We supply schools and toy shops with small build-it-yourself kits. We need a wheeled reptile robot that a child of eight or older can build in an afternoon with white glue and bare hands, with an adult nearby for a hard push. It should crawl like an animal, its head rising and falling with each step, rather than glide like a car. Each child should be able to give it a face of their own. The electric circuit is part of the lesson, so the child must be able to see the current's path and break it with a finger.

It runs indoors on dry, smooth tables and floors. Children will hold it back while it runs. It must not hurt itself when they do, and it must be easy to stop.

This is a cheap product, and cost matters in every piece. We make small components on our own lines and can tool up pieces that repeat. Where the trade already sells a good standard item, we would rather buy it.

| Need | Target or limit |
|---|---|
| Yearly volume | 50,000 kits |
| Supply | two AA cells (IEC R6, up to 14.5 x 50.5 mm), 3 V, changed by the user |
| Length, at any moment of the step | 160 mm at most |
| Width | 105 mm at most |
| Height, at any moment of the step | 160 mm at most |
| Mass with cells | 120 g at most |
| Rise of the nose at each step | 20 mm at least |
| Speed on a smooth table | 0.15 m/s at least |
| Driven axle held still | bears 0.147 N m, nothing slips or bends |
| Finger on the switch | 10 N, at either end of its travel |
| Toy safety | EN 71-1 and EN IEC 62115 |

**Design reasoning**

## What the step asks for

The nose must rise 20 mm and fall again, so something has to lift the front of the body. At the mass limit of 120 g, I put half the weight on the lifting foot: 0.59 N. With a lever of 27 mm, that takes 0.59 × 0.027 = 0.016 N m.

The hard case is a child's hand on a foot. The full 0.147 N m then goes through one leg, as 0.147 / 0.027 = 5.4 N at the foot.

## Choosing a gait, a drive and a body

| Choice | Option | Result |
|---|---|---|
| Gait | four driven wheels | the nose never rises |
| | jointed legs | several pins and links a side for a child to line up |
| | **two opposed cranks with wheels as feet** | one bent wire a side; the rise equals the throw |
| Drive | bare 130-size motor | 0.147 / 48.7 = 0.003 N m at stall, a fifth of the need |
| | **double-shaft TT gear motor, 1:48** | 0.147 N m at stall, one output on each side |
| Body | moulded hull | hides the circuit and leaves less to build |
| | **one wooden strip** | everything glues or sticks to it in the open |
| Cells | end to end | 2 × 50.5 = 101 mm before any contacts, nearly the whole strip |
| | **side by side** | a 58 mm holder |
| Switch | boxed slide switch | the break in the circuit is out of sight |
| | **open knife switch** | the child sees the gap |

## Feet that lift the nose

The cranks point opposite ways, so the wheels land in turn. A 27 mm throw lifts the shaft 27 mm, twice a turn, about a trailing rear axle.

The lowest moment is the handover, when both front wheels touch. The shaft is then one tyre radius above the floor, and the gearbox reaches 11.2 mm below the shaft. With 28 mm tyres, and the body tipped 2° nose down, the gearbox clears the floor by about 2.5 mm. Tyres of 24 mm would leave 0.5 mm.

The front wheels are fixed to their cranks. Loose ones would roll and not pull. One turn advances four throws and one tyre circumference: 108 + 88 = 196 mm. At the unloaded 130 rpm that is 0.42 m/s without slip.

## Torque from motor to floor

- **Motor and gears:** the step needs 0.016 N m. The unit is rated at 0.04 and stalls at 0.147.
- **Output shaft:** 5.4 N acts 21.5 mm outside the floor of the crank's hole, which makes 117 N mm. On the flatted, drilled acetal section that is about 12 MPa. A tyre held on the side nearest the shaft takes 0.147 / 0.013 = 11.3 N, which makes 243 N mm and about 25 MPa. Twist brings that to about 30 MPa, and acetal yields at about 65. The sharp step at the flats isn't in this sum.
- **Crank:** the 1.9 mm wire sees about 225 MPa at its inner bend. With the tyre held nearest the shaft, it sees about 265 MPa at its outer bend and about 310 MPa where it enters the shaft, from 11.3 × 14.5 = 164 N mm of bending and 147 of twist. Cold-drawn C45 yields above 500 MPa.
- **Crank in shaft:** the shaft's end holes are round, 1.94 mm by 7 deep. Plain wire would spin, so a short knurl, 2.05 over its crests, bites deep in the hole. I estimate 0.25 N m of hold for a 70 N push.
- **Wheel on crank:** the tyre slips on the floor at about 0.59 N × 14 mm = 0.008 N m. Three crush ribs in the bore should hold 0.027. A held tyre asks for more: 0.147 / 0.041 = 3.6 N at its outer edge puts 3.6 N × 14 mm = 0.050 N m on the wheel, and a hold on the side nearest the shaft puts 0.147 × 14 / 13 = 0.158 N m on it. So the outer leg has a knurl too, 2.2 over its crests for the 2.0 mm bore. The crests bite on 10 × 0.1 × 2.8 = 2.8 mm², 1.9 times the inner knurl's 15 × 0.055 × 1.8 = 1.5 mm², in PP that yields at about 0.46 of acetal's stress. I estimate 0.25 × 1.9 × 0.46 = 0.22 N m of hold. The push is 70 × 1.9 × 0.46 = 61 N on top of the ribs' 30, about 90 N.
- **Tyre on pulley:** stretched only 0.4 mm on a 12.5 mm radius, it would slip in a plain groove at an estimated 0.03 N m. Six keys inside the tyre sit in slots across the rim. If only two of them took the 0.158 N m, 10 mm from the centre, they would bear 16 N on 2 × 3 × 2.4 = 14 mm², or 1.1 MPa. Natural rubber bears ten times that.
- **Gear motor on strip:** at stall the foam tape sees about 0.05 MPa at its ends. If a child holds the strip and a tyre, 11.3 × 33 = 373 N mm sideways on 35 × 19² / 6 = 2106 mm³ adds 0.18 MPa. The tape isn't shown to bear that; if it peels, the gear motor needs a tie round the strip.

## Weight and wood

The gear motor hangs under the 105 x 20 x 3 mm strip and the holder sits on top, where the cells can be changed. The cells' centre is about 20 mm ahead of the rear axle. When a foot lands 116 mm ahead of that axle, it carries only 46 × 20 / 116 = 8 g of their 46 g.

Two identical drilled blocks do two jobs. One lies flat as the head and takes the eye stalk. The other stands under the tail as the axle's bearing. The 1.9 mm axle has 0.6 mm of play in its 2.5 mm hole, so it turns freely in plain wood. A collar on each side, 0.5 mm off the block, keeps it central.

A pipe cleaner carries two foam balls with googly eyes. It bends by hand, so every face differs. The balls hang 26 mm above the sweep of the front wheels.

## A switch that shows the gap

The blade pivots on one cell's front rivet and closes under a spring leaf on the other's, so it is the link between the two cells. A pip on the wall holds it open until it is pushed, then clicks into the hollow of its rib.

A 10 N finger at the tip, 30 mm out, loads the closed stop with about 15 N. Swung right back, the blade bears on a stop that ends only 8 mm from the pivot: 10 × 30 / 8 = 38 N. The blade then sees 10 × 22 / 1.25 = 176 MPa, which spring steel takes. At either stop the plastic under its 0.3 mm edge sees 35 to 40 MPa on average and more at the stop's end, as much as ABS bears.

## Pieces and how they are made

| Piece | Material | Process |
|---|---|---|
| Strip | pine | cross-cut from planed lath |
| 2 blocks | pine | cross-cut from square bar, drilled in a jig |
| 2 pads, 2 eye tapes | adhesive foam | steel-rule die |
| 2 cranks | C45 wire, nickel plated | bent on a wire former, knurled at both ends |
| Rear axle | C45 wire, nickel plated | cut and chamfered |
| 2 collars | HDPE | injection moulded |
| 4 pulleys | PP | injection moulded, two slides for the groove, which open after the slots' cores have left |
| 4 tyres | natural rubber | compression moulded |
| Cell tray | ABS | injection moulded, a slide at each end |
| Blade | 301 spring steel | stamped |
| Jaw | phosphor bronze | stamped, lip formed |
| 2 lead tags | brass | stamped |

At 50,000 kits there are 200,000 pulleys and 100,000 cranks, which pays for moulds and a wire former. The tray's cavity reaches through floor windows to form the clips, so they need no lifters.

Bought: the gear motor, four tubular rivets, two conical springs, cells, pipe cleaner, foam balls and googly eyes.

## Wiring

Two 1 mm leads are soldered to the tags. They leave through the holder's floor just behind the end of the strip, run forward along one side and are twisted on the motor's terminals. They cross no moving joint.

## Building it

1. The factory rivets blade, jaw, tags and springs to the tray.
2. The child glues the blocks to the strip, then sticks on the gear motor and the holder.
3. The axle and its collars go in.
4. A tyre goes on each pulley, with its keys in the slots. The front wheels go on the short legs of the loose cranks: the crank's arm lies on the edge of the table, and a palm presses the wheel down until the wire's tip is flush. The cranks are pushed home half a turn apart, and the rear wheels follow.
5. Stalk, balls and eyes go on. The leads are twisted on, and each cell goes in minus end first.

The cells lift out past the clips. The rivets and glue are not meant to be undone.

## Check against the brief

- **Volume:** the processes suit it; cost is not costed, and must be before release.
- **Supply:** met. The springs are 3.6 mm long on a 50.3 mm cell and have room for 50.5. The clips leave 14.6 mm for a 14.5 mm cell.
- **Length:** met, 144 mm of 160 with a crank straight ahead.
- **Width:** met, 93 mm of 105 over the foam balls.
- **Height:** met, about 140 mm of 160 at the top of the step with the stalks as shown.
- **Mass:** met, an estimated 108 g of 120.
- **Nose rise:** met, 27 mm at the shaft and about 30 mm at the nose, where 20 is asked.
- **Speed:** to be tested. The target allows about 65% loss from the slip-free figure.
- **Held axle:** to be tested. A tyre held on the side nearest the shaft puts 0.158 N m on its wheel, where the outer knurl should hold 0.22 and two of the tyre's keys see 1.1 MPa. Both holds must be tested to 0.158 N m. The steel stands the load. The shaft's step, the foam tape, the inner knurl's hold, and how long the stalled motor bears its 3 V × 1.15 A = 3.5 W, are to be tested.
- **Finger on the switch:** not met yet. The blade needs a folded flange where it meets each stop, to spread the load on the ABS, and then a test at both stops.
- **Easy to stop:** an estimated 2 to 3 N at the blade's tip opens the switch; to be tried on a running robot.
- **Built in an afternoon:** to be tried with eight-year-olds, glue drying included.
- **Toy safety:** missed for want of a fuse, and the rest is to be tested. The cranks' outer legs are 10.3 mm long and end flush with their wheels. At 13 mm, like the inner legs, their tips would stand 2.7 mm bare. The contacts are open, and no fuse limits the 1.15 A stall current. A resettable fuse must go between the two cells, where it also guards a short across the pair; its trip current and voltage loss have to be worked out. The jaw must then get a rivet apart from its cell's spring, or their shared one would bypass the fuse. A short across one cell bypasses it and is to be tested.

Some other weak spots stay open. A 90 N push on the front wheels and a 70 N push on the cranks may need the adult. Round holes mean that the half turn between the cranks is set by eye, so a careless build limps; the kit needs a printed gauge. The axle block is glued on its end grain, whose strength must be tested. Twisted leads can work loose and need clips.

The model that follows has no fuse and no flanges on the blade yet, and the kit can't be released like that.

design.py (build123d, millimetres) builds the pieces and their assembly, and ends with product, the parts list, where each made piece names the folder of its shop programs. Its other words: bodies: what moves as one, the first standing still; joins: how the copies of a body hold; joints: a tree, each at 0 in the pose drawn; holds_by: the pair that keeps a setting, or hand, or load; flexible: thin and springy; stops: copies that meet at the end of a range; couples: gears, screws, belts and cables; rolls: how it runs on the floor; rocks: how it rocks; cables: drawn only; order: each copy with the way it comes from, and how far; show: about six seconds of the product at work; set: formed after fitting; along: threaded on before the wire is fixed; bends: pressed aside as the other moves; in_place: wound, tied or threaded where it sits; yearly: how many are made in a year; spec: the ratings, loads, sizes and flows of such a product; drives: what moves each axis; tolerances: datums, sizes and fits that matter, by piece. Part 1 of 2:

FILE: design.py
"""Kit: a crawler on two wire cranks, driven by a TT gear motor from two AA cells."""

from functools import cache
from math import acos, atan2, copysign, cos, degrees, hypot, pi, radians, sin, sqrt, tan

from build123d import *


DRAFT = 0.5
LEAD_IN = 0.3
PLAY = 0.2  # on the diameter of moulded clearance holes
END_PLAY = 0.1
ROOM_FILLET = 0.4

# Case of the bought TT gear motor. Origin on the output shaft, x toward the motor, z along the shaft, parted at z = 0.
CASE_NOSE, CASE_REAR, CASE_H, CASE_HALF, NOSE_R = -11.2, 25.8, 22.4, 9.4, 4  # standard TT gearbox
CASE_EDGE = 0.6
CASE_WALL = 1.2
CASE_FLOOR = CASE_HALF - CASE_WALL
TAB_L, TAB_W, TAB_T, TAB_R, TAB_HOLE = 5, 5, 1.3, 0.5, 2.8
MOUNT_X, MOUNT_PITCH, MOUNT_D = 20, 17.5, 3  # TT mounting holes
SCREW_X, SCREW_PITCH, SCREW_SEAT = 23, 10.8, -7.6
SCREW_D, SCREW_L, SCREW_HEAD_D, SCREW_HEAD_H = 2, 14, 3.8, 1.66  # pan-head tapping screw
PEG_D, PEG_H, PEG_HOLE, POST_D = 1.5, 2, 1.6, 3.5
NOSE_PEG, SIDE_PEG = (-8.7, 8.7), (7, 9.3)
REAR_PEG = (23.4, 9.3)
MOUNT_BOSS_D, SCREW_BOSS_D, CORNER_FILL_R, SLEEVE_D, PIN_BOSS_D = 5, 5.6, 3.2, 7.2, 4.2
STUD_D, STUD_H, STUD_HOLE = 4, 1.8, 2  # locating stud on the far face
CRADLE_END, CRADLE_FLAT, CRADLE_GAP = 37, 8.6, 0.1
LUG_X, LUG_L, LUG_W, LUG_H, HOOK_L, HOOK_GAP = 31.5, 1.5, 5, 2.5, 1.5, 1.5
STRAP_T, STRAP_W, STRAP_R, STRAP_WEB, STRAP_WINDOW, STRAP_CORNER = 1.2, 9, 2.3, 2.5, (4.5, 5.4), 1
STRAP_PULL = 0.5  # each arm is this much short of its lug

# Gear train, greased: 8:24, 9:35, 16:28 and 13:31, or 48.7 to 1
MODULE, PRESSURE, THINNING = 0.5, radians(20), 0.06
FAST_PINION, FAST_WHEEL = (0.4, 0.8), (-0.4, 1.1)  # profile shift and addendum in the first two meshes, in modules
SLOW_PINION, SLOW_WHEEL = (0.15, 1), (-0.15, 1)  # and in the last two, which carry the torque
MOTOR_TEETH, CROWN_TEETH = 8, 24
CROWN_PINION, SECOND_TEETH = 9, 35
SECOND_PINION, THIRD_TEETH = 16, 28
THIRD_PINION, OUTPUT_TEETH = 13, 31
PIN_X = MODULE * (THIRD_PINION + OUTPUT_TEETH) / 2
GEAR_PLAY = 0.08  # on the diameter of each bearing; with all of it taken up, the contact ratio stays over 1.15
PIN_D, PIN_L, PIN_Z, PIN_CHAMFER, PIN_GRIP, PIN_ROOM = 2, 16, -7.3, 0.1, 0.03, 0.1
CROWN_Z = (-3.9, -2.7, 2.8)  # underside, top of the wheel, top of the pinion
SECOND_Z = (-1.3, 0.5, 4.5)
THIRD_Z = (2.9, 4.3, 7.2)
OUTPUT_Z = (4.6, 7.2)
CROWN_D, CROWN_RING, CROWN_TIP = 14.2, (5.9, 7), -1.7
PINION_L, PINION_HUB_D, PINION_HUB_L, PINION_BORE = 5, 3.1, 2.8, 1.985
OUTPUT_DISH, OUTPUT_DISH_H = (8.8, 12), 0.3

# Standard TT output shaft
SHAFT_D, SHAFT_FLATS, SHAFT_HALF, FLAT_FROM, JOURNAL_D = 5.4, 3.7, 18.5, 11, 6.4
CRANK_HOLE, CRANK_IN = 1.94, 7  # a blind hole in each end

# Standard 130 motor, about its own axis, front face at z = 0
MOTOR_X = 26
MOTOR_D, MOTOR_FLATS, MOTOR_L, CAN_L, CAN_T, CAN_R = 20, 15, 25, 20.5, 0.5, 0.8
CAP_WALL, CAP_R, LANCE_L, SLIT_W, SLIT_L, SLIT_PITCH = 1.5, 1.8, 3, 0.7, 1.5, 2.4
KEEPER_L, KEEPER_W, KEEPER_GAP, KEEPER_CUT, BRIDGE = 6, 8, 3.5, 0.25, (8, 2.6, 0.8)
NOSE_BOSS_D, NOSE_BOSS_L, TAIL_BOSS_D, TAIL_BOSS_L = 6, 1.6, 9, 2
SPINDLE_D, SPINDLE_OUT, SPINDLE_TAIL = 2, 10, -27.6
BUSH_D, BUSH_L, BUSH_BORE = 4.4, 1.4, 2.04
MAGNET_BORE, MAGNET_W, MAGNET_Z = 13.6, 11, (-15.5, -2.5)
POLES, STACK_D, STACK_Z, POLE_W, SHOE_T, SHOE_GAP = 3, 13, (-13, -5), 2, 0.9, 1.8
COIL_AT, COIL_L, COIL_BUILD = 2.2, 2.8, 1.4
COMMUTATOR_D, COMMUTATOR_Z, VARISTOR_D, VARISTOR_T = 3.6, (-23.4, -18.5), 7.2, 0.8
BRUSH_T, BRUSH_W, BRUSH_Z, BRUSH_SPAN, TERMINAL_X, TERMINAL_TOP = 0.2, 1.8, -22, (-1.5, 5), 5.6, 10

# Body. Origin on the output shaft, x toward the tail, z up from the strip.
PAD_W, PAD_R, MOTOR_PAD_L, MOTOR_PAD_T = 19, 0.5, 35, 1.5
TRAY_PAD_L, TRAY_PAD_T = 50, 2
STRIP_L, STRIP_W, STRIP_T, STRIP_X = 105, 20, 3, -11
STRIP_Z = CASE_H / 2 + MOTOR_PAD_T
DECK_Z = STRIP_Z + STRIP_T
BLOCK_L, BLOCK_W, BLOCK_HOLE_AT = 20, 10, 4
BLOCK_HOLE, BLOCK_SINK = 2.5, 3.1

# Running gear
WIRE_D, WIRE_CHAMFER = 1.9, 0.3  # the plain wire slides into the end holes of the TT shaft
# Only the crests of a short straight knurl bite, deep in that hole: about 70 N push a crank home, and it holds 0.25 N m.
KNURL_D, KNURL_PITCH, KNURL_DEPTH, KNURL_AT, KNURL_L = 2.05, 0.4, 0.1, 1.5, 1.8  # over the crests; from the tip of the inner leg
# A coarser knurl on the outer leg bites in the wheel's bore: about 90 N push a front wheel on, and it holds 0.22 N m.
WHEEL_KNURL_D, WHEEL_KNURL_PITCH, WHEEL_KNURL_DEPTH, WHEEL_KNURL_AT, WHEEL_KNURL_L = 2.2, 0.6, 0.3, 0.5, 2.8  # from the tip of the outer leg
# Only three crush ribs touch plain wire. A rear wheel goes on with about 30 N and holds 0.027 N m; a collar takes 16 N.
PUSH_BORE, GRIP_D, GRIP_RIBS, GRIP_W, GRIP_LEAD = 2, 1.8, 3, 0.25, 0.4
GRIP_BAND = 0.035  # plus or minus, on the bore and on its ribs' crests, which one core pin forms
THROW, CRANK_LEG, CRANK_R, CRANK_ANGLE = 27, 13, 2.5, 50
GAIT_STEP = 10  # degrees of the cranks
PULLEY_D, PULLEY_W, TYRE_D, TYRE_CORD = 24, 3.6, 28, 3
TYRE_GRIP = 0.4  # the groove stretches the tyre by so much on the radius
TYRE_KEYS, KEY_W, KEY_L, KEY_R = 6, 4, 2.4, 8.2  # inside the tyre: round the rim, along the axle, and from the centre to their tips
FRONT_TRACK, AXLE_L = 66, 90
WHEEL_LEG = (FRONT_TRACK + PULLEY_W) / 2 - SHAFT_HALF + CRANK_IN - CRANK_LEG  # the crank's outer leg ends flush with its wheel
REAR_TRACK = AXLE_L - PULLEY_W
AXLE_X, AXLE_Z = STRIP_X + STRIP_L - BLOCK_W / 2, STRIP_Z - BLOCK_L + BLOCK_HOLE_AT
COLLAR_D, COLLAR_L, COLLAR_R, COLLAR_GAP = 5.5, 3.5, 0.5, 0.5
COLLAR_SINK_D, COLLAR_SINK_H = 3.4, 0.7

# Cell holder. Origin under the middle of its front edge.
TRAY_X, TRAY_L, TRAY_W, TRAY_H, TRAY_R = 39.5, 58, 32, 15.5, 6
TRAY_FLOOR, TRAY_WALL, FRONT_WALL, TRAY_EDGE = 1, 1.2, 1.7, 0.5
REAR_WALL = TRAY_L - TRAY_WALL
CELL_D, CELL_L, CELL_EDGE, NUB_D, NUB_L, CELL_PITCH = 14.3, 50.3, 0.5, 5.1, 1.2, 15  # IEC R6 (AA)
CELL_Z = TRAY_FLOOR + CELL_D / 2
CLIP_R = TRAY_W / 2 - TRAY_WALL - CELL_PITCH / 2
CLIP_PITCH, CLIP_BASE, CLIP_TOP, CLIP_H, CLIP_CORNER, CLIP_ROOT = 33, 16, 12, 6.2, 2, 1
CLIP_WRAP = 52  # cells of 14 to 14.5 snap 0.4 to 1.4 past the lips
SHUT_OFF = 3  # degrees, on the windows under the clips, where the mould's halves shut on each other
RIDGE_L, RIDGE_W, RIDGE_H = 40, 1, 5  # between the cells
DISH_D, DISH_SLOPE, SLOT_W, SLOT_H = 8.5, 30, 1.4, 8
EYELET_D, EYELET_BORE, EYELET_HOLE, FLARE_D, FLARE_H, FLARE_SPLITS, SPLIT_W, SPLIT_L = 2.5, 1.9, 2.6, 4.8, 0.7, 6, 0.7, 1.1
EYELET_HEAD_D, SPRING_HEAD_D, EYELET_HEAD_T, EYELET_RIM, EYELET_TOP_D = 4.5, 4, 0.6, 0.1, 2.3

# Knife switch and contacts. The blade's angles rise from the far side.
CONTACT_T = 0.3
BLADE_L, BLADE_W, BLADE_CORNER, BLADE_OPEN = 30, 5, 1, 40
RIB_AT, RIB_L, RIB_W, RIB_H = 15.5, 22, 1, 0.35
BLADE_SHUT, BLADE_BACK, STOP_W, BACK_STOP_W, STOP_L = 25, 160, 1.2, 3.4, 1
DETENT_AT, DETENT_H = 12.5, 0.25  # from the blade's pivot, and proud of the wall; 2 to 3 N at the tip pass it
JAW_D, JAW_FOOT, JAW_PLAY, LEDGE_L = 7, 4.4, 0.05, 0.6
LEAF_W, LEAF_SLIT, LEAF_ROOT, LEAF_LAP, LEAF_CORNER = 2.5, 0.6, 1.8, 0.8, 0.8
LIP_L, LIP_R, LIP_ANGLE = 1, 0.6, 35
STOP_Y = (CELL_PITCH + JAW_D) / 2 + JAW_PLAY
JAW_HEEL = (JAW_D / 2 - JAW_FOOT * sin(radians(BLADE_SHUT))) / cos(radians(BLADE_SHUT))
LEAF_X = -JAW_D / 2 - LEAF_SLIT - LEAF_W
LEAF_END = CELL_PITCH * sin(radians(BLADE_SHUT)) - BLADE_W / 2 + LEAF_LAP
TAG_D, TAG_W, TAG_L, TAG_HOLE = 5.8, 2.4, 4.5, 1
TAG_TANGENT = degrees(acos((TAG_D - TAG_W) / 2 / TAG_L))
SPRING_WIRE, SPRING_FREE, SPRING_COILS, SPRING_D = 0.5, 7, 3, (6, 4.6)  # 1.4 N/mm, 4.8 N on the cell; mean diameters at the wall and at the cell
SPRING_EYE, SPRING_RUN_OUT, SPRING_END = 0.75, 0.5, 0.5  # flat turns: round the rivet, out from under its head, and on the cell
SPRING_BITE = 0.3
FRONT_SEAT, REAR_SEAT = FRONT_WALL + CONTACT_T, REAR_WALL - CONTACT_T
SPRING_L = REAR_SEAT - FRONT_SEAT - EYELET_HEAD_T - CELL_L
LEAD_D = 1
LEAD_HOLE, LEAD_HOLE_X = 1.3, 55.7  # through the tray's floor

# Stalk and eyes
PILE_D, PILE_SQUEEZED, TUFT_PITCH, TUFT_DEPTH = 5.8, 4.6, 2.4, 0.3
STEM_D, STEM_IN, STEM_HOLE = 2.4, 14, 1.8
STEM_X, STEM_Z = STRIP_X + BLOCK_HOLE_AT, DECK_Z + BLOCK_W / 2
LOOP = [(0, 6.5, 0.6), (0, 6.8, 3), (0.3, 5.8, 5.6), (1, 3.2, 7)]  # aside, across and up from the hole
TWIST, TWIST_LEAN = [(1.5, 0.2, 8.3), (0.1, -1.1, 10.5), (-1.4, 0.3, 12.6)], 0.1
BRANCH = [(-5.3, 7, 36), (-5.5, 13.5, 41), (-6.5, 18.5, 47.5), (-7, 22.5, 55), (-7, 25.5, 64), (-7.5, 27, 68.5)]
BALL_D, BALL_AT, EYE_TILT, EYE_TURNS = 30, (-10.5, 31.5, 82.5), 65, (4, 14)
BALL_FLAT_D, EYE_TAPE_T = 9, 0.5
BALL_FLAT = sqrt(BALL_D**2 - BALL_FLAT_D**2) / 2
EYE_D, DOME_D, DOME_SIDE, DOME_H, DOME_R, FILM_T, BACK_T = 18, 16.4, 2.8, 4.4, 0.8, 0.25, 0.5
PUPIL_D, PUPIL_T = 10.5, 0.5

ON_BASE = (Align.CENTER, Align.CENTER, Align.MIN)
FROM_LEFT = (Align.MIN, Align.CENTER)
SLOPE = tan(radians(DRAFT))


def polar(r, angle):
    return r * cos(radians(angle)), r * sin(radians(angle))


def level(z):
    return Plane.XY.offset(z)


def half_tooth(teeth, shift, r):
    """Half the angle that an involute tooth spans at radius r, in radians."""
    pitch_r = MODULE * teeth / 2
    angle = acos(min(1, pitch_r * cos(PRESSURE) / r))
    thickness = MODULE * (pi / 2 + 2 * shift * tan(PRESSURE)) - THINNING
    return thickness / (2 * pitch_r) + tan(PRESSURE) - PRESSURE - tan(angle) + angle


def spur_outline(teeth, shift, addendum):
    """Involute teeth with round roots, the first on +x."""
    pitch_r = MODULE * teeth / 2
    root, tip = pitch_r - MODULE * (1.25 - shift), pitch_r + MODULE * (addendum + shift)
    foot = max(root + MODULE / 4, pitch_r * cos(PRESSURE))
    flank = [(r, degrees(half_tooth(teeth, shift, r))) for r in (foot, (foot + tip) / 2, tip)]
    edges, step = [], 360 / teeth
    for k in range(teeth):
        rise, fall = ([polar(r, k * step + side * a) for r, a in flank] for side in (-1, 1))
        gap = fall[0], polar(root, (k + 0.5) * step), polar(foot, (k + 1) * step - flank[0][1])
        edges += [Edge.make_three_point_arc(*rise), Edge.make_line(rise[2], fall[2]), Edge.make_three_point_arc(*fall), Edge.make_three_point_arc(*gap)]
    return Face(Wire(edges))


def toothed(teeth, form, z0, z1):
    with BuildPart() as wheel:
        extrude(spur_outline(teeth, *form).moved(Pos(0, 0, z0)), amount=z1 - z0, dir=(0, 0, 1))
    return wheel.part


def turned(profile):
    """A solid of revolution about z from (radius, z) corners."""
    with BuildPart() as solid:
        with BuildSketch(Plane.XZ):
            with BuildLine():
                Polyline(*profile, close=True)
            make_face()
        revolve(axis=Axis.Z)
    return solid.part


def bore(d, z0, z1, slope=0.0):
    """A through hole, d across at z0, with a lead-in at both ends."""
    r0, r1, c = d / 2, d / 2 + slope * (z1 - z0 - 2 * LEAD_IN), LEAD_IN / 2
    return turned([(0, z0), (r0 + c, z0), (r0, z0 + LEAD_IN), (r1, z1 - LEAD_IN), (r1 + c, z1), (0, z1)])


def push_bore(z0, z1):
    """A through hole for the wire, with crush ribs and a lead-in at both ends."""
    with BuildPart() as hole:
        with BuildSketch(level(z0)):
            Circle(PUSH_BORE / 2)
            with PolarLocations(0, GRIP_RIBS):
                Rectangle(PUSH_BORE, GRIP_W, align=FROM_LEFT, mode=Mode.SUBTRACT)
            Circle(GRIP_D / 2)
        extrude(amount=z1 - z0)
        for mouth, inner in ((z0, z0 + GRIP_LEAD), (z1, z1 - GRIP_LEAD)):
            add(turned([(0, mouth), ((PUSH_BORE + LEAD_IN) / 2, mouth), (GRIP_D / 2, inner), (0, inner)]))
    return hole.part


def socket(d, mouth, floor, lead=LEAD_IN):
    """A blind hole with a lead-in of that length."""
    return turned([(0, mouth), (d / 2 + LEAD_IN / 2, mouth), (d / 2, mouth + copysign(lead, floor - mouth)), (d / 2, floor), (0, floor)])


def shaft_d(z):
    """The long end of the output shaft tapers by its draft, and so do the bores that it runs in."""
    return SHAFT_D + 2 * SLOPE * (z + FLAT_FROM)


def taper(d, z0, z1):
    """A boss or core pin, d across at z1, that grows by the draft toward its root at z0."""
    return turned([(0, z0), (d / 2 + abs(z1 - z0) * SLOPE, z0), (d / 2, z1), (0, z1)])


def flatted(d, flats):
    """The section of the motor: a circle between two flats that face +y and -y."""
    with BuildSketch() as section:
        Circle(d / 2)
        Rectangle(d, flats, mode=Mode.INTERSECT)
    return section.sketch


# ---- Chassis


def make_strip():
    with BuildPart() as strip:
        Box(STRIP_L, STRIP_W, STRIP_T, align=(Align.MIN, Align.CENTER, Align.MIN))
    return strip.part


def make_block():
    """Lies flat as the head, and hangs upright as the rear axle's bearing."""
    with BuildPart() as block:
        Box(BLOCK_L, BLOCK_W, BLOCK_W, align=(Align.MIN, Align.CENTER, Align.CENTER))
        with Locations(Plane((BLOCK_HOLE_AT, -BLOCK_W / 2, 0), z_dir=(0, -1, 0))):
            CounterSinkHole(BLOCK_HOLE / 2, BLOCK_SINK / 2, counter_sink_angle=90)
    return block.part


def foam_pad(length, thickness):
    """Double-sided foam tape."""
    with BuildPart() as pad:
        with BuildSketch():
            RectangleRounded(length, PAD_W, PAD_R)
        extrude(amount=thickness)
    return pad.part


def make_motor_pad():
    return foam_pad(MOTOR_PAD_L, MOTOR_PAD_T)


def make_tray_pad():
    return foam_pad(TRAY_PAD_L, TRAY_PAD_T)


# ---- Gearbox of the bought gear motor

MOUNTS, SCREWS, NOSE_PEGS, SIDE_PEGS, REAR_PEGS = (
    [(x, y), (x, -y)] for x, y in ((MOUNT_X, MOUNT_PITCH / 2), (SCREW_X, SCREW_PITCH / 2), NOSE_PEG, SIDE_PEG, REAR_PEG))
MOTOR_PLANE = Plane((MOTOR_X, 0, 0), x_dir=(0, -1, 0), z_dir=(-1, 0, 0))


def case_outline(inset=0.0):
    with BuildSketch() as outline:
        with Locations((CASE_NOSE + inset, 0)):
            Rectangle(CASE_REAR - CASE_NOSE - 2 * inset, CASE_H - 2 * inset, align=FROM_LEFT)
        fillet(outline.vertices().group_by(Axis.X)[0], NOSE_R - inset)
    return outline.sketch


@cache
def case_shell(side):
    """What both case halves share: gear room, nose tab, motor cradle and strap lug. side is +1 or -1 along z."""
    outward = (0, 0, side)
    with BuildPart() as shell:
        extrude(case_outline(), amount=CASE_HALF, dir=outward, taper=DRAFT)
        rim = shell.faces().sort_by(Axis((0, 0, 0), outward))[-1].edges()
        fillet(rim.sort_by(Axis.X)[:-1], CASE_EDGE)
        with BuildSketch() as room:
            add(case_outline(CASE_WALL))
            with Locations(*SIDE_PEGS):
                Circle(POST_D / 2, mode=Mode.SUBTRACT)
            for x, y in NOSE_PEGS:  # these posts fill the nose corners
                with Locations((x - POST_D / 2, y + copysign(POST_D / 2, y))):
                    RectangleRounded(2 * POST_D, 2 * POST_D, POST_D / 2, mode=Mode.SUBTRACT)
            with Locations(*MOUNTS):
                Circle(MOUNT_BOSS_D / 2, mode=Mode.SUBTRACT)
            with Locations(*SCREWS):
                Circle(SCREW_BOSS_D / 2, mode=Mode.SUBTRACT)
            with Locations(*REAR_PEGS):
                Circle(CORNER_FILL_R, mode=Mode.SUBTRACT)
            fillet(room.vertices().filter_by(lambda v: v.X > PIN_X), ROOM_FILLET)
        extrude(amount=CASE_FLOOR, dir=outward, taper=DRAFT, mode=Mode.SUBTRACT)
        with BuildSketch():
            with Locations((CASE_NOSE - TAB_L / 2, 0)):
                RectangleRounded(TAB_L, TAB_W, TAB_R)
                Rectangle(TAB_L / 2 + CASE_WALL / 2, TAB_W, align=FROM_LEFT)
                Circle(TAB_HOLE / 2, mode=Mode.SUBTRACT)
        extrude(amount=TAB_T, dir=outward)
        with BuildSketch(Plane.YZ.offset(CASE_REAR - CASE_WALL / 2)):
            add(flatted(CASE_H - 2 * CRADLE_GAP, 2 * CRADLE_FLAT))
            with Locations((0, side * CASE_HALF / 2)):
                Rectangle(CASE_H, CASE_HALF, mode=Mode.INTERSECT)
        extrude(amount=CRADLE_END - CASE_REAR + CASE_WALL / 2)
        split(bisect_by=Plane((CRADLE_END, 0, 0), z_dir=(1, 0, side * SLOPE)), keep=Keep.BOTTOM)
        with BuildSketch(Plane.YZ.offset(CASE_REAR)):
            add(flatted(MOTOR_D + CRADLE_GAP, MOTOR_FLATS + CRADLE_GAP))
        seat = extrude(amount=MOTOR_L, mode=Mode.PRIVATE)
        bulkhead = Plane((MOTOR_X, 0, side * MOTOR_FLATS / 2), z_dir=(1, 0, -side * SLOPE))
        add(seat.split(bulkhead, Keep.TOP), mode=Mode.SUBTRACT)
        with BuildSketch(MOTOR_PLANE):
            Circle((NOSE_BOSS_D + CRADLE_GAP) / 2)
        extrude(amount=NOSE_BOSS_L, mode=Mode.SUBTRACT)
        with BuildSketch(level(side * CRADLE_FLAT)):
            with Locations((LUG_X - HOOK_L, 0)):
                Rectangle(HOOK_L + LUG_L, LUG_W, align=FROM_LEFT)
        extrude(amount=LUG_H, dir=outward)
        add(hook_window(side), mode=Mode.SUBTRACT)
        with Locations(*MOUNTS):
            add(taper(MOUNT_D, 0, side * CASE_HALF), mode=Mode.SUBTRACT)
    return shell.part


def hook_window(side):
    """The opening under the strap hook."""
    with BuildPart() as window:
        with BuildSketch():
            with Locations((LUG_X - HOOK_L, 0)):
                Rectangle(HOOK_L, LUG_W, align=FROM_LEFT)
        extrude(amount=side * (CRADLE_FLAT + HOOK_GAP))
    return window.part


def make_case_base():
    """The far half: pegs, screw seats, the sleeve under the second gear and the boss under the crown gear."""
    with BuildPart() as base:
        add(case_shell(-1))
        add(taper(SLEEVE_D, -CASE_FLOOR, SECOND_Z[0] - END_PLAY))
        add(bore(shaft_d(-CASE_HALF) + GEAR_PLAY, -CASE_HALF, SECOND_Z[0] - END_PLAY, SLOPE), mode=Mode.SUBTRACT)
        with Locations((PIN_X, 0)):
            add(taper(PIN_BOSS_D, -CASE_FLOOR, CROWN_Z[0] - END_PLAY))
            add(socket(PIN_D - PIN_GRIP, CROWN_Z[0] - END_PLAY, PIN_Z), mode=Mode.SUBTRACT)
            add(taper(STUD_D, -CASE_HALF, -CASE_HALF - STUD_H))
            add(taper(STUD_HOLE, -CASE_HALF - STUD_H, -CASE_HALF), mode=Mode.SUBTRACT)
        with Locations(*NOSE_PEGS, *SIDE_PEGS, *REAR_PEGS):
            add(turned([(0, 0), (PEG_D / 2, 0), (PEG_D / 2, PEG_H - LEAD_IN), (PEG_D / 2 - LEAD_IN, PEG_H), (0, PEG_H)]))
        with Locations(*SCREWS):
            add(taper(SCREW_D + PLAY, 0, SCREW_SEAT), mode=Mode.SUBTRACT)
            add(taper(SCREW_HEAD_D + PLAY, -CASE_HALF, SCREW_SEAT), mode=Mode.SUBTRACT)
    return base.part


def make_case_lid():
    """The near half: peg sockets, screw holes, and the bearings of the shaft's journal and the pin."""
    with BuildPart() as lid:
        add(case_shell(1))
        add(taper(JOURNAL_D + 2 * CASE_WALL, CASE_FLOOR, OUTPUT_Z[1] + END_PLAY))
        add(bore(JOURNAL_D + GEAR_PLAY, OUTPUT_Z[1] + END_PLAY, CASE_HALF), mode=Mode.SUBTRACT)
        with Locations((PIN_X, 0)):
            add(taper(PIN_BOSS_D, CASE_FLOOR, THIRD_Z[2] + END_PLAY))
            add(socket(PIN_D, THIRD_Z[2] + END_PLAY, PIN_Z + PIN_L + PIN_ROOM, LEAD_IN / 2), mode=Mode.SUBTRACT)
        with Locations(*NOSE_PEGS, *SIDE_PEGS):
            add(taper(PEG_HOLE, 0, 2 * PEG_H), mode=Mode.SUBTRACT)
        with Locations(*REAR_PEGS):
            add(taper(PEG_HOLE, 0, CASE_HALF), mode=Mode.SUBTRACT)
        with Locations(*SCREWS):
            add(socket(SCREW_D, 0, CASE_FLOOR), mode=Mode.SUBTRACT)
    return lid.part


def make_motor_pinion():
    with BuildPart() as pinion:
        add(toothed(MOTOR_TEETH, FAST_PINION, 0, PINION_L))
        add(taper(PINION_HUB_D, 0, -PINION_HUB_L))
        add(bore(PINION_BORE, -PINION_HUB_L, PINION_L), mode=Mode.SUBTRACT)
    return pinion.part


def crown_tooth(r):
    """Section of a crown tooth at radius r: the rack that rolls on the motor pinion there."""
    rolling_r = r * MOTOR_TEETH / CROWN_TEETH
    flank = tan(acos(MODULE * MOTOR_TEETH / 2 * cos(PRESSURE) / rolling_r))
    half = pi * r / CROWN_TEETH - rolling_r * half_tooth(MOTOR_TEETH, FAST_PINION[0], rolling_r) - THINNING
    root, tip = ((half + (-z - rolling_r) * flank, z) for z in (CROWN_Z[1], CROWN_TIP))
    return Face(Wire.make_polygon([(r, side * y, z) for side, (y, z) in ((1, root), (1, tip), (-1, tip), (-1, root))]))


def make_crown_gear():
    with BuildPart() as tooth:
        loft([crown_tooth(r) for r in CROWN_RING], ruled=True)
    with BuildPart() as gear:
        with BuildSketch(level(CROWN_Z[0])):
            Circle(CROWN_D / 2)
        extrude(amount=CROWN_Z[1] - CROWN_Z[0])
        with PolarLocations(0, CROWN_TEETH):
            add(tooth.part)
        add(toothed(CROWN_PINION, FAST_PINION, *CROWN_Z[1:]))
        add(bore(PIN_D + GEAR_PLAY, CROWN_Z[0], CROWN_Z[2]), mode=Mode.SUBTRACT)
    return gear.part


def compound_gear(wheel_teeth, wheel_form, pinion_teeth, levels, runs_on, slope=0.0):
    with BuildPart() as gear:
        add(toothed(wheel_teeth, wheel_form, *levels[:2]))
        add(toothed(pinion_teeth, SLOW_PINION, *levels[1:]))
        add(bore(runs_on + GEAR_PLAY, levels[0], levels[2], slope), mode=Mode.SUBTRACT)
    return gear.part


def make_second_gear():
    return compound_gear(SECOND_TEETH, FAST_WHEEL, SECOND_PINION, SECOND_Z, shaft_d(SECOND_Z[0]), SLOPE)


def make_third_gear():
    return compound_gear(THIRD_TEETH, SLOW_WHEEL, THIRD_PINION, THIRD_Z, PIN_D)


def make_output_shaft():
    end, journal = SHAFT_HALF, JOURNAL_D / 2
    tip = shaft_d(LEAD_IN - end) / 2
    with BuildPart() as shaft:
        add(turned([(0, -end), (tip - LEAD_IN, -end), (tip, LEAD_IN - end), (shaft_d(OUTPUT_Z[1]) / 2, OUTPUT_Z[1]), (journal, OUTPUT_Z[1]), (journal, FLAT_FROM - LEAD_IN),
                    (journal - LEAD_IN, FLAT_FROM), (SHAFT_D / 2, FLAT_FROM), (tip, end - LEAD_IN), (tip - LEAD_IN, end), (0, end)]))
        add(toothed(OUTPUT_TEETH, SLOW_WHEEL, *OUTPUT_Z))
        with BuildSketch(level(OUTPUT_Z[1])):
            Circle(OUTPUT_DISH[1] / 2)
            Circle(OUTPUT_DISH[0] / 2, mode=Mode.SUBTRACT)
        extrude(amount=-OUTPUT_DISH_H, mode=Mode.SUBTRACT)
        with BuildSketch(Plane.YZ):
            Polygon((SHAFT_FLATS / 2, FLAT_FROM), (SHAFT_D, FLAT_FROM), (SHAFT_D, end), (SHAFT_FLATS / 2 - SLOPE * (end - FLAT_FROM), end), align=None)
            mirror(about=Plane.YZ)
            mirror(about=Plane.XZ)
        extrude(amount=SHAFT_D, both=True, mode=Mode.SUBTRACT)
        for side in (1, -1):  # each crank stops on the floor of its hole
            add(socket(CRANK_HOLE, side * end, side * (end - CRANK_IN)), mode=Mode.SUBTRACT)
    return shaft.part


def make_gear_pin():
    with BuildPart() as pin:
        Cylinder(PIN_D / 2, PIN_L, align=ON_BASE)
        chamfer(pin.edges().filter_by(GeomType.CIRCLE), PIN_CHAMFER)
    return pin.part


def make_case_screw():
    r, head = SCREW_D / 2, SCREW_HEAD_D / 2
    with BuildPart() as screw:
        add(turned([(0, -SCREW_L), (0.2, -SCREW_L), (r, 1.6 - SCREW_L), (r, 0), (head, 0), (head, 0.96), (1.3, SCREW_HEAD_H), (0, SCREW_HEAD_H)]))
        with BuildSketch(level(SCREW_HEAD_H)):
            Rectangle(2, 0.5)
            Rectangle(0.5, 2)
        extrude(amount=-0.9, mode=Mode.SUBTRACT)
    return screw.part


STRAP_BACK = MOTOR_X + MOTOR_L
STRAP_TIP = LUG_X + STRAP_PULL - STRAP_WEB
STRAP_EAR = (STRAP_WINDOW[0] + 2 * STRAP_WEB, STRAP_WINDOW[1] + 2 * STRAP_WEB)
STRAP_HOLE = TAIL_BOSS_D + PLAY


def strap_section(grow, start=STRAP_TIP):
    """The room inside the strap's U, grown outward by grow. The arms open by their draft."""
    arm = [(x, CRADLE_FLAT + grow + SLOPE * (CRADLE_END - x)) for x in (start, STRAP_BACK + grow)]
    with BuildSketch(Plane.XZ) as section:
        Polygon(*[(x, -z) for x, z in arm], *arm[::-1], align=None)
        fillet(section.vertices().group_by(Axis.X)[-1], STRAP_R + grow)
    return section.sketch


def make_strap():
    """A clear elastic U, stretched over both hooks, that pulls the motor against the bulkhead."""
    with BuildPart() as strap:
        with BuildSketch():
            with Locations((STRAP_TIP, 0)):
                Rectangle(2 * MOTOR_L, STRAP_W, align=FROM_LEFT)
                RectangleRounded(*STRAP_EAR, STRAP_CORNER, align=FROM_LEFT)
            with Locations((LUG_X + STRAP_PULL, 0)):
                Rectangle(*STRAP_WINDOW, align=FROM_LEFT, mode=Mode.SUBTRACT)
        extrude(amount=CASE_H, both=True)
        with BuildSketch(Plane.YZ.offset(STRAP_BACK)):
            Circle(STRAP_HOLE / 2 + STRAP_WEB)
        extrude(amount=STRAP_T)
        extrude(strap_section(STRAP_T), amount=CASE_H, both=True, mode=Mode.INTERSECT)
        extrude(strap_section(0), amount=CASE_H, both=True, mode=Mode.SUBTRACT)
        with BuildSketch(Plane.YZ.offset(STRAP_BACK)):
            Circle(STRAP_HOLE / 2)
        extrude(amount=STRAP_T, mode=Mode.SUBTRACT)
    return strap.part


# ---- Motor of the bought gear motor


def make_motor_can():
    with BuildPart() as can:
        extrude(flatted(MOTOR_D, MOTOR_FLATS), amount=-CAN_L)
        fillet(can.edges().group_by(Axis.Z)[-1], CAN_R)
        extrude(flatted(MOTOR_D - 2 * CAN_T, MOTOR_FLATS - 2 * CAN_T).moved(Pos(0, 0, -CAN_T)), amount=-CAN_L, mode=Mode.SUBTRACT)
        with BuildSketch(Plane.YZ):  # the magnets' stop lances, and the slits beside the tabs that hold the cap
            with Locations((0, MAGNET_Z[1] + CAN_T / 2)):
                Rectangle(LANCE_L, CAN_T)
            with Locations((-SLIT_PITCH / 2, -CAN_L), (SLIT_PITCH / 2, -CAN_L)):
                Rectangle(SLIT_W, 2 * SLIT_L)
        extrude(amount=MOTOR_D, both=True, mode=Mode.SUBTRACT)
        with BuildSketch(Plane.XZ):  # the lanced tongues in the flats that keep the magnets apart
            with Locations((0, sum(MAGNET_Z) / 2)):
                RectangleRounded(KEEPER_W, KEEPER_L, 3 * KEEPER_CUT)
                RectangleRounded(KEEPER_W - 2 * KEEPER_CUT, KEEPER_L - 2 * KEEPER_CUT, 2 * KEEPER_CUT, mode=Mode.SUBTRACT)
                Rectangle(KEEPER_GAP, KEEPER_L, mode=Mode.SUBTRACT)
        extrude(amount=MOTOR_FLATS, both=True, mode=Mode.SUBTRACT)
        Cylinder(NOSE_BOSS_D / 2, NOSE_BOSS_L, align=ON_BASE)
        add(turned([(0, -CAN_T), (BUSH_D / 2, -CAN_T), (BUSH_D / 2, BUSH_L - CAN_T), (SPINDLE_D, BUSH_L - CAN_T), (SPINDLE_D, NOSE_BOSS_L), (0, NOSE_BOSS_L)]), mode=Mode.SUBTRACT)
    return can.part


def make_motor_cap():
    with BuildPart() as cap:
        extrude(flatted(MOTOR_D, MOTOR_FLATS).moved(Pos(0, 0, -CAN_L)), amount=CAN_L - MOTOR_L)
        fillet(cap.edges().group_by(Axis.Z)[0], CAP_R)
        extrude(flatted(MOTOR_D - 2 * CAP_WALL, MOTOR_FLATS - 2 * CAP_WALL).moved(Pos(0, 0, -CAN_L)), amount=COMMUTATOR_Z[0] + CAN_L - END_PLAY, mode=Mode.SUBTRACT)
        with BuildSketch(level(-MOTOR_L)):
            Circle(TAIL_BOSS_D / 2)
        extrude(amount=-TAIL_BOSS_L)
        with BuildSketch(Plane.XZ.offset(-MOTOR_FLATS / 2)):  # the bridge between the terminals
            with Locations((0, -CAN_L - BRIDGE[1] / 2)):
                Rectangle(*BRIDGE[:2])
        extrude(amount=-BRIDGE[2])
        with BuildSketch(level(COMMUTATOR_Z[0] - END_PLAY)):
            Circle(BUSH_D / 2)
        extrude(amount=-BUSH_L, mode=Mode.SUBTRACT)
        Hole(SPINDLE_D / 2 + PLAY, depth=2 * MOTOR_L)
        with Locations(*BRUSH_PLACES):
            add(make_motor_brush(), mode=Mode.SUBTRACT)
    return cap.part


def make_motor_bush():
    with BuildPart() as bush:
        Cylinder(BUSH_D / 2, BUSH_L, align=ON_BASE)
        Hole(BUSH_BORE / 2)
    return bush.part


def make_motor_magnet():
    with BuildPart() as magnet:
        with BuildSketch(level(MAGNET_Z[0])):
            Circle(MOTOR_D / 2 - CAN_T)
            Circle(MAGNET_BORE / 2, mode=Mode.SUBTRACT)
            Rectangle(MOTOR_D, MAGNET_W, align=FROM_LEFT, mode=Mode.INTERSECT)
        extrude(amount=MAGNET_Z[1] - MAGNET_Z[0])
    return magnet.part


BRUSH_PLACES = [Pos(0, 0, BRUSH_Z), Pos(0, 0, BRUSH_Z) * Rot(0, 180, 0)]


def make_motor_brush():
    """A leaf that lies on the commutator and ends outside as a terminal with an eye."""
    leaf, (tip, shelf) = COMMUTATOR_D / 2, BRUSH_SPAN
    with BuildPart() as brush:
        with BuildSketch():
            Polygon((leaf, tip), (leaf + BRUSH_T, tip), (leaf + BRUSH_T, shelf), (TERMINAL_X + BRUSH_T, shelf), (TERMINAL_X + BRUSH_T, TERMINAL_TOP),
                    (TERMINAL_X, TERMINAL_TOP), (TERMINAL_X, shelf + BRUSH_T), (leaf, shelf + BRUSH_T), align=None)
        extrude(amount=BRUSH_W / 2, both=True)
        with BuildSketch(Plane.YZ.offset(TERMINAL_X)):
            with Locations((TERMINAL_TOP - BRUSH_W / 2, 0)):
                Circle(LEAD_D / 2)
        extrude(amount=BRUSH_T, mode=Mode.SUBTRACT)
    return brush.part


def make_motor_rotor():
    """Spindle, thrust collar, three-pole stack and commutator."""
    r, collar = SPINDLE_D / 2, COMMUTATOR_D / 2
    with BuildPart() as rotor:
        add(turned([(0, SPINDLE_TAIL), (r, SPINDLE_TAIL), (r, COMMUTATOR_Z[0]), (collar, COMMUTATOR_Z[0]), (collar, COMMUTATOR_Z[1]), (VARISTOR_D / 2, COMMUTATOR_Z[1]),
                    (VARISTOR_D / 2, COMMUTATOR_Z[1] + VARISTOR_T), (collar, COMMUTATOR_Z[1] + VARISTOR_T), (collar, -CAN_T - END_PLAY), (r, -CAN_T - END_PLAY),
                    (r, SPINDLE_OUT - PIN_CHAMFER), (r - PIN_CHAMFER, SPINDLE_OUT), (0, SPINDLE_OUT)]))
        with BuildSketch(level(STACK_Z[0])):
            Circle(STACK_D / 2)
            Circle(STACK_D / 2 - SHOE_T, mode=Mode.SUBTRACT)
            with PolarLocations(STACK_D / 2, POLES, start_angle=180 / POLES):
                Rectangle(3 * SHOE_T, SHOE_GAP, mode=Mode.SUBTRACT)
            with PolarLocations(0, POLES):
                Rectangle((STACK_D - SHOE_T) / 2, POLE_W, align=FROM_LEFT)
        extrude(amount=STACK_Z[1] - STACK_Z[0])
    return rotor.part


def make_motor_coil():
    length = STACK_Z[1] - STACK_Z[0]
    with BuildPart() as coil:
        with BuildSketch(Plane.YZ.offset(COIL_AT)):
            with Locations((0, sum(STACK_Z) / 2)):
                RectangleRounded(POLE_W + 2 * COIL_BUILD, length + 2 * COIL_BUILD, COIL_BUILD)
                Rectangle(POLE_W, length, mode=Mode.SUBTRACT)
        extrude(amount=COIL_L)
    return coil.part


# ---- Running gear


def knurl(d, pitch, depth, length):
    """Straight crests that stand out of the wire."""
    count = round(pi * WIRE_D / pitch)
    with BuildPart() as crests:
        with BuildSketch():
            Polygon(*[polar(d / 2 - depth * (k % 2), 180 * k / count) for k in range(2 * count)], align=None)
        extrude(amount=length)
    return crests.part


def make_crank():
    """A Z of wire, knurled at both ends: the shaft's leg on the z axis, the wheel's shorter one a throw away along x."""
    with BuildPart() as crank:
        with BuildLine():
            FilletPolyline((0, 0, 0), (0, 0, CRANK_LEG), (THROW, 0, CRANK_LEG), (THROW, 0, CRANK_LEG + WHEEL_LEG), radius=CRANK_R)
        with BuildSketch():
            Circle(WIRE_D / 2)
        sweep()
        ends = crank.faces().filter_by(Plane.XY)
        chamfer([end.edge() for end in ends], WIRE_CHAMFER)
        with Locations((0, 0, KNURL_AT)):
            add(knurl(KNURL_D, KNURL_PITCH, KNURL_DEPTH, KNURL_L))
        with Locations((THROW, 0, CRANK_LEG + WHEEL_LEG - WHEEL_KNURL_AT - WHEEL_KNURL_L)):
            add(knurl(WHEEL_KNURL_D, WHEEL_KNURL_PITCH, WHEEL_KNURL_DEPTH, WHEEL_KNURL_L))
    return crank.part


def make_rear_axle():
    with BuildPart() as axle:
        Cylinder(WIRE_D / 2, AXLE_L)
        chamfer(axle.edges().filter_by(GeomType.CIRCLE), WIRE_CHAMFER)
    return axle.part


def make_collar():
    with BuildPart() as collar:
        add(taper(COLLAR_D, 0, COLLAR_L))
        fillet(collar.edges().sort_by(Axis.Z)[-1], COLLAR_R)
        throat = COLLAR_L - COLLAR_SINK_H
        add(push_bore(0, throat), mode=Mode.SUBTRACT)
        add(turned([(0, throat), ((PUSH_BORE + LEAD_IN) / 2, throat), (COLLAR_SINK_D / 2, COLLAR_L), (0, COLLAR_L)]), mode=Mode.SUBTRACT)
    return collar.part


def make_pulley():
    with BuildPart() as pulley:
        Cylinder(PULLEY_D / 2, PULLEY_W)
        Torus((TYRE_D - TYRE_CORD) / 2 + TYRE_GRIP, TYRE_CORD / 2, mode=Mode.SUBTRACT)
        with BuildSketch(level(-PULLEY_W / 2)):  # slots across the rim for the tyre's keys
            with PolarLocations(KEY_R - PLAY, TYRE_KEYS, start_angle=180 / TYRE_KEYS):
                Rectangle(PULLEY_D, KEY_W + PLAY, align=FROM_LEFT)
        extrude(amount=PULLEY_W, taper=DRAFT, mode=Mode.SUBTRACT)
        add(push_bore(-PULLEY_W / 2, PULLEY_W / 2), mode=Mode.SUBTRACT)
    return pulley.part


def make_tyre():
    with BuildPart() as tyre:
        Torus((TYRE_D - TYRE_CORD) / 2, TYRE_CORD / 2)
        with PolarLocations(KEY_R, TYRE_KEYS, start_angle=180 / TYRE_KEYS):
            Box((TYRE_D - TYRE_CORD) / 2 - KEY_R, KEY_W, KEY_L, align=(Align.MIN, Align.CENTER, Align.CENTER))
    return tyre.part


# ---- Cell holder and switch

CLIP_XS = [(TRAY_L + side * CLIP_PITCH) / 2 for side in (-1, 1)]
EYELETS = [(side * CELL_PITCH / 2, CELL_Z) for side in (-1, 1)]


def clip_window(x, side):
    """The room under a clip, open through the floor."""
    centre = CELL_PITCH / 2
    tip_y, tip_z = polar(CLIP_R, CLIP_WRAP)
    mid_y, mid_z = polar(CLIP_R, CLIP_WRAP / 2)
    lean = tan(radians(SHUT_OFF))
    with BuildPart() as window:
        with BuildSketch(Plane.YZ.offset(x)):
            with BuildLine():
                tip, foot = (side * (centre + tip_y), CELL_Z + tip_z), (side * (centre + CLIP_R), CELL_Z)
                ThreePointArc(foot, (side * (centre + mid_y), CELL_Z + mid_z), tip)
                Polyline(tip, (tip[0] - side * lean * tip[1], 0), (foot[0] + side * SLOPE * CELL_Z, 0), foot)
            make_face()
        extrude(amount=CLIP_BASE, both=True)
        with BuildSketch(Plane.XZ):
            with Locations((x, 0)):
                Trapezoid(CLIP_BASE + 2 * lean * CELL_Z, TRAY_H, 90 - SHUT_OFF, align=(Align.CENTER, Align.MIN))
        extrude(amount=TRAY_W, both=True, mode=Mode.INTERSECT)
    return window.part


def tray_clips():
    """Four lips that curve over the cells."""
    outer = CLIP_R + TRAY_WALL
    top = CELL_Z + CLIP_H
    with BuildPart() as clips:
        with BuildSketch(Plane.YZ):
            with Locations(EYELETS[1]):
                Circle(outer)
                Circle(CLIP_R, mode=Mode.SUBTRACT)
                Polygon((0, 0), (2 * outer, 0), polar(2 * outer, CLIP_WRAP), align=None, mode=Mode.INTERSECT)
            mirror(about=Plane.YZ)
        extrude(amount=TRAY_L)
        with BuildSketch(Plane.XZ) as sides:
            Rectangle(TRAY_L, CELL_Z, align=(Align.MIN, Align.MIN))
            for x in CLIP_XS:
                Polygon((x - CLIP_BASE / 2, CELL_Z), (x + CLIP_BASE / 2, CELL_Z), (x + CLIP_TOP / 2, top), (x - CLIP_TOP / 2, top), align=None)
            fillet(sides.vertices().group_by(Axis.Y)[-1], CLIP_CORNER)
            fillet(sides.vertices().group_by(Axis.Y)[1].sort_by(Axis.X)[1:-1], CLIP_ROOT)
        extrude(amount=TRAY_W, both=True, mode=Mode.INTERSECT)
    return clips.part


def wall_rib(y0, y1, proud, slope, eyelet, below):
    """A rib on the front wall. Its top lies in a sloped plane that passes so far below that eyelet."""
    rise = TRAY_H - TRAY_FLOOR
    top = Plane((0, *eyelet), z_dir=(0, *polar(1, 90 + slope))).offset(-below)
    with BuildPart() as rib:
        with BuildSketch(level(TRAY_FLOOR)):
            with Locations((FRONT_WALL, (y0 + y1) / 2)):
                Rectangle(2 * proud, y1 - y0)
        extrude(amount=rise, taper=DRAFT)
        split(bisect_by=top, keep=Keep.BOTTOM)
    return rib.part


def wall_lean(z):
    """How far its draft takes an end wall back from the contacts at height z."""
    return (z - CELL_Z + BLADE_W / 2) * SLOPE


def detent():
    """A pip on the front wall. The open blade must climb it to close, and it then clicks into the hollow of the blade's rib."""
    y, z = (pivot + step for pivot, step in zip(EYELETS[0], polar(DETENT_AT, BLADE_SHUT)))
    with BuildPart() as pip:
        with BuildSketch(Plane.YZ.offset(FRONT_WALL - wall_lean(z) - DETENT_H)):
            with Locations((y, z)):
                Circle(RIB_W / 2 + 2 * DETENT_H)
        extrude(amount=2 * DETENT_H, taper=45)
    return pip.part


def make_tray():
    half, inner = TRAY_W / 2, TRAY_W / 2 - TRAY_WALL
    below, above = CELL_Z - TRAY_FLOOR, TRAY_H - CELL_Z
    with BuildPart() as tray:
        with BuildSketch(Plane.YZ) as end:
            side = [(half - CELL_Z * SLOPE, 0), (half, CELL_Z), (half - above * SLOPE, TRAY_H)]
            Polygon(*side, *[(-y, z) for y, z in side[::-1]], align=None)
            fillet(end.vertices().group_by(Axis.Y)[-1], TRAY_R)
        extrude(amount=TRAY_L)
        rims = tray.faces().filter_by(Plane.YZ).edges()
        fillet(rims.filter_by(lambda edge: edge.center().Z > TRAY_FLOOR), TRAY_EDGE)
        with BuildSketch(Plane.XZ):
            low, high = wall_lean(TRAY_FLOOR), wall_lean(TRAY_H)
            Polygon((FRONT_WALL - low, TRAY_FLOOR), (REAR_WALL + low, TRAY_FLOOR), (REAR_WALL + high, TRAY_H), (FRONT_WALL - high, TRAY_H), align=None)
        between_walls = extrude(amount=half, both=True, mode=Mode.PRIVATE)
        with BuildSketch(Plane.YZ):
            side = [(inner - below * SLOPE, TRAY_FLOOR), (inner, CELL_Z), (half, CELL_Z), (half, TRAY_H)]
            Polygon(*side, *[(-y, z) for y, z in side[::-1]], align=None)
        over_sides = extrude(amount=TRAY_L, mode=Mode.PRIVATE)
        room = (between_walls & over_sides).solid()
        add(room.fillet(ROOM_FILLET, room.edges().group_by(Axis.Z)[0].filter_by(Axis.Y)), mode=Mode.SUBTRACT)
        add(tray_clips())
        add([clip_window(x, side) for x in CLIP_XS for side in (1, -1)], mode=Mode.SUBTRACT)
        with BuildSketch(level(TRAY_FLOOR)):
            with Locations((TRAY_L / 2, 0)):
                Rectangle(RIDGE_L, RIDGE_W)
        extrude(amount=RIDGE_H, taper=DRAFT)
        add(wall_rib(STOP_Y, STOP_Y + STOP_W, STOP_L, BLADE_SHUT, EYELETS[0], BLADE_W / 2))  # stops the closed blade, and flanks the jaw
        add(wall_rib(CELL_Z * SLOPE - half, BACK_STOP_W - half, STOP_L, BLADE_BACK - 180, EYELETS[0], BLADE_W / 2))  # stops it when swung right back
        add(wall_rib(CELL_PITCH / 2 - JAW_D / 2, STOP_Y + STOP_W / 2, LEDGE_L, BLADE_SHUT, EYELETS[1], JAW_FOOT + JAW_PLAY))  # the jaw's foot stands on this ledge
        add(detent())
        with BuildSketch():
            with Locations(*[(LEAD_HOLE_X, y) for y, _ in EYELETS]):
                Circle(LEAD_HOLE / 2)
        extrude(amount=TRAY_FLOOR + ROOM_FILLET, mode=Mode.SUBTRACT)
        with BuildSketch(Plane.YZ):
            with Locations(*EYELETS):
                Circle(EYELET_HOLE / 2)
        extrude(amount=TRAY_L, mode=Mode.SUBTRACT)
        with BuildSketch(Plane.YZ):
            with Locations(*EYELETS):
                Circle(DISH_D / 2)
        extrude(amount=FRONT_WALL - TRAY_WALL, taper=DISH_SLOPE, mode=Mode.SUBTRACT)
        with BuildSketch(Plane.YZ):
            with Locations((0, CELL_Z)):
                SlotOverall(SLOT_H, SLOT_W, rotation=90)
        extrude(amount=2 * FRONT_WALL, mode=Mode.SUBTRACT)
    return tray.part


def set_eyelet(grip, head_d):
    """A tubular rivet as set: the domed head stands on z = 0, the far end is split and curled."""
    hole, shank, head, top = EYELET_BORE / 2, EYELET_D / 2, head_d / 2, (EYELET_TOP_D / 2, EYELET_HEAD_T)
    with BuildPart() as eyelet:
        with BuildSketch(Plane.XZ):
            with BuildLine():
                Polyline((FLARE_D / 2, -grip), (shank, -grip), (shank, 0), (head, 0), (head, EYELET_RIM))
                RadiusArc((head, EYELET_RIM), top, -head_d)
                Polyline(top, (hole, EYELET_HEAD_T), (hole, -grip))
                ThreePointArc((hole, -grip), ((hole + FLARE_D / 2) / 2, -grip - FLARE_H), (FLARE_D / 2, -grip))
            make_face()
        revolve(axis=Axis.Z)
        with BuildSketch(level(-grip)):
            with PolarLocations(FLARE_D / 2, FLARE_SPLITS):
                Triangle(a=SPLIT_W, b=SPLIT_L, c=SPLIT_L, rotation=90)
        extrude(amount=-FLARE_H, mode=Mode.SUBTRACT)
    return eyelet.part


def make_eyelet():
    """The plus contact. A cell's pip rides up its dome."""
    return set_eyelet(TRAY_WALL + CONTACT_T, EYELET_HEAD_D)


def make_spring_eyelet():
    """The longer rivet, which clamps a spring's eye too."""
    return set_eyelet(TRAY_WALL + CONTACT_T + SPRING_WIRE, SPRING_HEAD_D)


def make_blade():
    with BuildPart() as blade:
        with BuildSketch() as outline:
            Rectangle(BLADE_L, BLADE_W, align=FROM_LEFT)
            fillet(outline.vertices().group_by(Axis.X)[-1], BLADE_CORNER)
            Circle(BLADE_W / 2)
            Circle(EYELET_HOLE / 2, mode=Mode.SUBTRACT)
        extrude(amount=CONTACT_T)
        for z, mode in ((CONTACT_T, Mode.ADD), (0, Mode.SUBTRACT)):  # stiffening rib
            with BuildSketch(level(z)):
                with Locations((RIB_AT, 0)):
                    SlotOverall(RIB_L + 2 * RIB_H, RIB_W + 2 * RIB_H)
            extrude(amount=RIB_H, taper=45, mode=mode)
    return blade.part


def make_jaw():
    """A washer with a springy leaf. The blade slides in under the leaf's lip; the straight foot and flank key it in the tray."""
    r = JAW_D / 2
    with BuildPart() as jaw:
        with BuildSketch() as outline:
            Circle(r)
            foot = (LEAF_X, -JAW_FOOT), (JAW_HEEL, -JAW_FOOT)
            Polygon(*foot, polar(r, -BLADE_SHUT), (0, 0), (LEAF_X + LEAF_W, 0), (LEAF_X + LEAF_W, LEAF_END), (LEAF_X, LEAF_END), align=None)
            fillet([outline.vertices().sort_by_distance(corner)[0] for corner in foot], LEAF_CORNER)
            with Locations((-r - LEAF_SLIT / 2, LEAF_ROOT - JAW_FOOT + r)):
                SlotOverall(2 * r, LEAF_SLIT, rotation=90, mode=Mode.SUBTRACT)
            Circle(EYELET_HOLE / 2, mode=Mode.SUBTRACT)
        extrude(amount=CONTACT_T)
        revolve(jaw.faces().sort_by(Axis.Y)[-1], Axis((0, LEAF_END, CONTACT_T + LIP_R), (1, 0, 0)), LIP_ANGLE)
        lip = Vector(0, *polar(1, LIP_ANGLE))
        extrude(jaw.faces().sort_by(Axis((0, 0, 0), lip))[-1], amount=LIP_L, dir=lip)
    return jaw.part


def make_lead_tag():
    with BuildPart() as tag:
        with BuildSketch():
            Circle(TAG_D / 2)
            with Locations((TAG_L, 0)):
                Circle(TAG_W / 2)
            (x0, y0), (x1, y1) = (polar(d / 2, TAG_TANGENT) for d in (TAG_D, TAG_W))
            Polygon((x0, -y0), (TAG_L + x1, -y1), (TAG_L + x1, y1), (x0, y0), align=None)
            Circle(EYELET_HOLE / 2, mode=Mode.SUBTRACT)
            with Locations((TAG_L, 0)):
                Circle(TAG_HOLE / 2, mode=Mode.SUBTRACT)
        extrude(amount=CONTACT_T)
    return tag.part


def spring_point(turn):
    """The middle of the spring's wire, so many turns from the tip of its eye."""
    eye, (foot, top) = (EYELET_HOLE + SPRING_WIRE) / 2, (d / 2 for d in SPRING_D)
    run_out = min(1, max(0, (turn - SPRING_EYE) / SPRING_RUN_OUT))
    rise = min(1, max(0, (turn - SPRING_EYE - SPRING_RUN_OUT) / SPRING_COILS))
    r = eye + (foot - eye) * sin(run_out * pi / 2) ** 2 + (top - foot) * rise
    return Vector(*polar(r, 360 * turn), SPRING_WIRE / 2 + (SPRING_L + SPRING_BITE - SPRING_WIRE) * rise)


def make_spring():
    """A conical battery spring at its fitted length. Its flat eye lies under the rivet's head, which goes in through the coils."""
    steps = round(12 * (SPRING_EYE + SPRING_RUN_OUT + SPRING_COILS + SPRING_END))
    with BuildPart() as spring:
        with BuildLine() as wire:
            Spline(*[spring_point(k / 12) for k in range(steps + 1)])
        with BuildSketch(Plane(wire.line @ 0, z_dir=wire.line % 0)):
            Circle(SPRING_WIRE / 2)
        sweep()
    return spring.part

def make_cell():
    r, shoulder = CELL_D / 2, CELL_L - NUB_L
    with BuildPart() as cell:
        add(turned([(0, 0), (r - CELL_EDGE, 0), (r, CELL_EDGE), (r, shoulder - CELL_EDGE), (r - CELL_EDGE, shoulder), (NUB_D / 2, shoulder), (NUB_D / 2, CELL_L), (0, CELL_L)]))
    return cell.part


# ---- Eyes


def across(point, side):
    return Vector(point[0], side * point[1], point[2])


def stalk_path(side):
    """Half of the pipe cleaner: out of the head block, over it, round the other half, and up to the eyeball on that side."""
    knot = [Vector(STEM_X + TWIST_LEAN * z - side * x, side * y, STEM_Z + z) for x, y, z in LOOP + TWIST]
    return Edge.make_spline(knot + [across(p, side) for p in BRANCH])


def stem_way(side):
    return (across(BALL_AT, side) - across(BRANCH[-1], side)).normalized()


def pile(side):
    """The tufted half of the pipe cleaner on that side. The twist squeezes the pile."""
    path = stalk_path(side)
    count = round(2 * path.length / TUFT_PITCH)
    rings, across_way = [], Vector(1, 0, 0)
    for k in range(count + 1):
        centre, along = path @ (k / count), path % (k / count)
        across_way = (across_way - along * across_way.dot(along)).normalized()
        free = min(1, max(0, (centre.Z - STEM_Z - TWIST[-1][2]) / PILE_D))
        d = PILE_SQUEEZED + free * (PILE_D - PILE_SQUEEZED - TUFT_DEPTH * 2 * (k % 2))
        rings.append(Wire.make_circle(d / 2, Plane(centre, across_way, along)))
    return Solid.make_loft(rings)


def make_stalk():
    """A chenille stem. Its pile lies flat inside the block and the eyeballs."""
    with BuildPart() as stalk:
        for side in (1, -1):
            add(pile(side))
        with Locations(*[stalk_path(side) @ 0 for side in (1, -1)]):
            Sphere(PILE_SQUEEZED / 2 + 0.15)
        with Locations((STRIP_X + BLOCK_L / 2, 0, STEM_Z)):
            Box(BLOCK_L, BLOCK_W, BLOCK_W, mode=Mode.SUBTRACT)
        with Locations(*[across(BALL_AT, side) for side in (1, -1)]):
            Sphere(BALL_D / 2, mode=Mode.SUBTRACT)
        with Locations((STEM_X, 0, STEM_Z)):
            Cylinder(STEM_D / 2, BLOCK_W + 2, rotation=(90, 0, 0))
        for side in (1, -1):
            with BuildSketch(Plane(across(BALL_AT, side), z_dir=stem_way(side)).offset(STEM_IN - BALL_D / 2)):
                Circle(STEM_D / 2)
            extrude(amount=-STEM_IN - 1)
    return stalk.part


EYE_SEAT = Rot(0, EYE_TILT, 0) * Pos(0, 0, BALL_FLAT)


def make_eyeball():
    """A foam ball as fitted: the stalk pierces its hole, and the eye presses a small flat."""
    with BuildPart() as ball:
        Sphere(BALL_D / 2, rotation=(0, 0, 180))
        split(bisect_by=Plane(EYE_SEAT), keep=Keep.BOTTOM)
        with BuildSketch(level(-BALL_D / 2)):
            Circle(STEM_HOLE / 2)
        extrude(amount=STEM_IN, mode=Mode.SUBTRACT)
    return ball.part


def disc(d, thickness):
    with BuildPart() as blank:
        Cylinder(d / 2, thickness, align=ON_BASE)
    return blank.part


def make_eye_tape():
    return disc(BALL_FLAT_D, EYE_TAPE_T)


def make_eye_back():
    return disc(EYE_D - 2 * FILM_T, BACK_T)


def make_pupil():
    return disc(PUPIL_D, PUPIL_T)


def dome_form(grow):
    """The inside of the eye's dome, grown outward by grow: skirt, sealing flange, side and crown."""
    rim, side = EYE_D / 2 - FILM_T + grow, DOME_D / 2 - FILM_T + grow
    shoulder, top = (side, DOME_SIDE - FILM_T + grow), (0, DOME_H - FILM_T + grow)
    with BuildPart() as form:
        with BuildSketch(Plane.XZ) as section:
            with BuildLine():
                Polyline(top, (0, 0), (rim, 0), (rim, BACK_T + grow), (side, BACK_T + grow), shoulder)
                TangentArc(top, shoulder, tangent=(1, 0))
            make_face()
            fillet(section.vertices().sort_by_distance(shoulder)[0], DOME_R + grow)
        revolve(axis=Axis.Z)
    return form.part
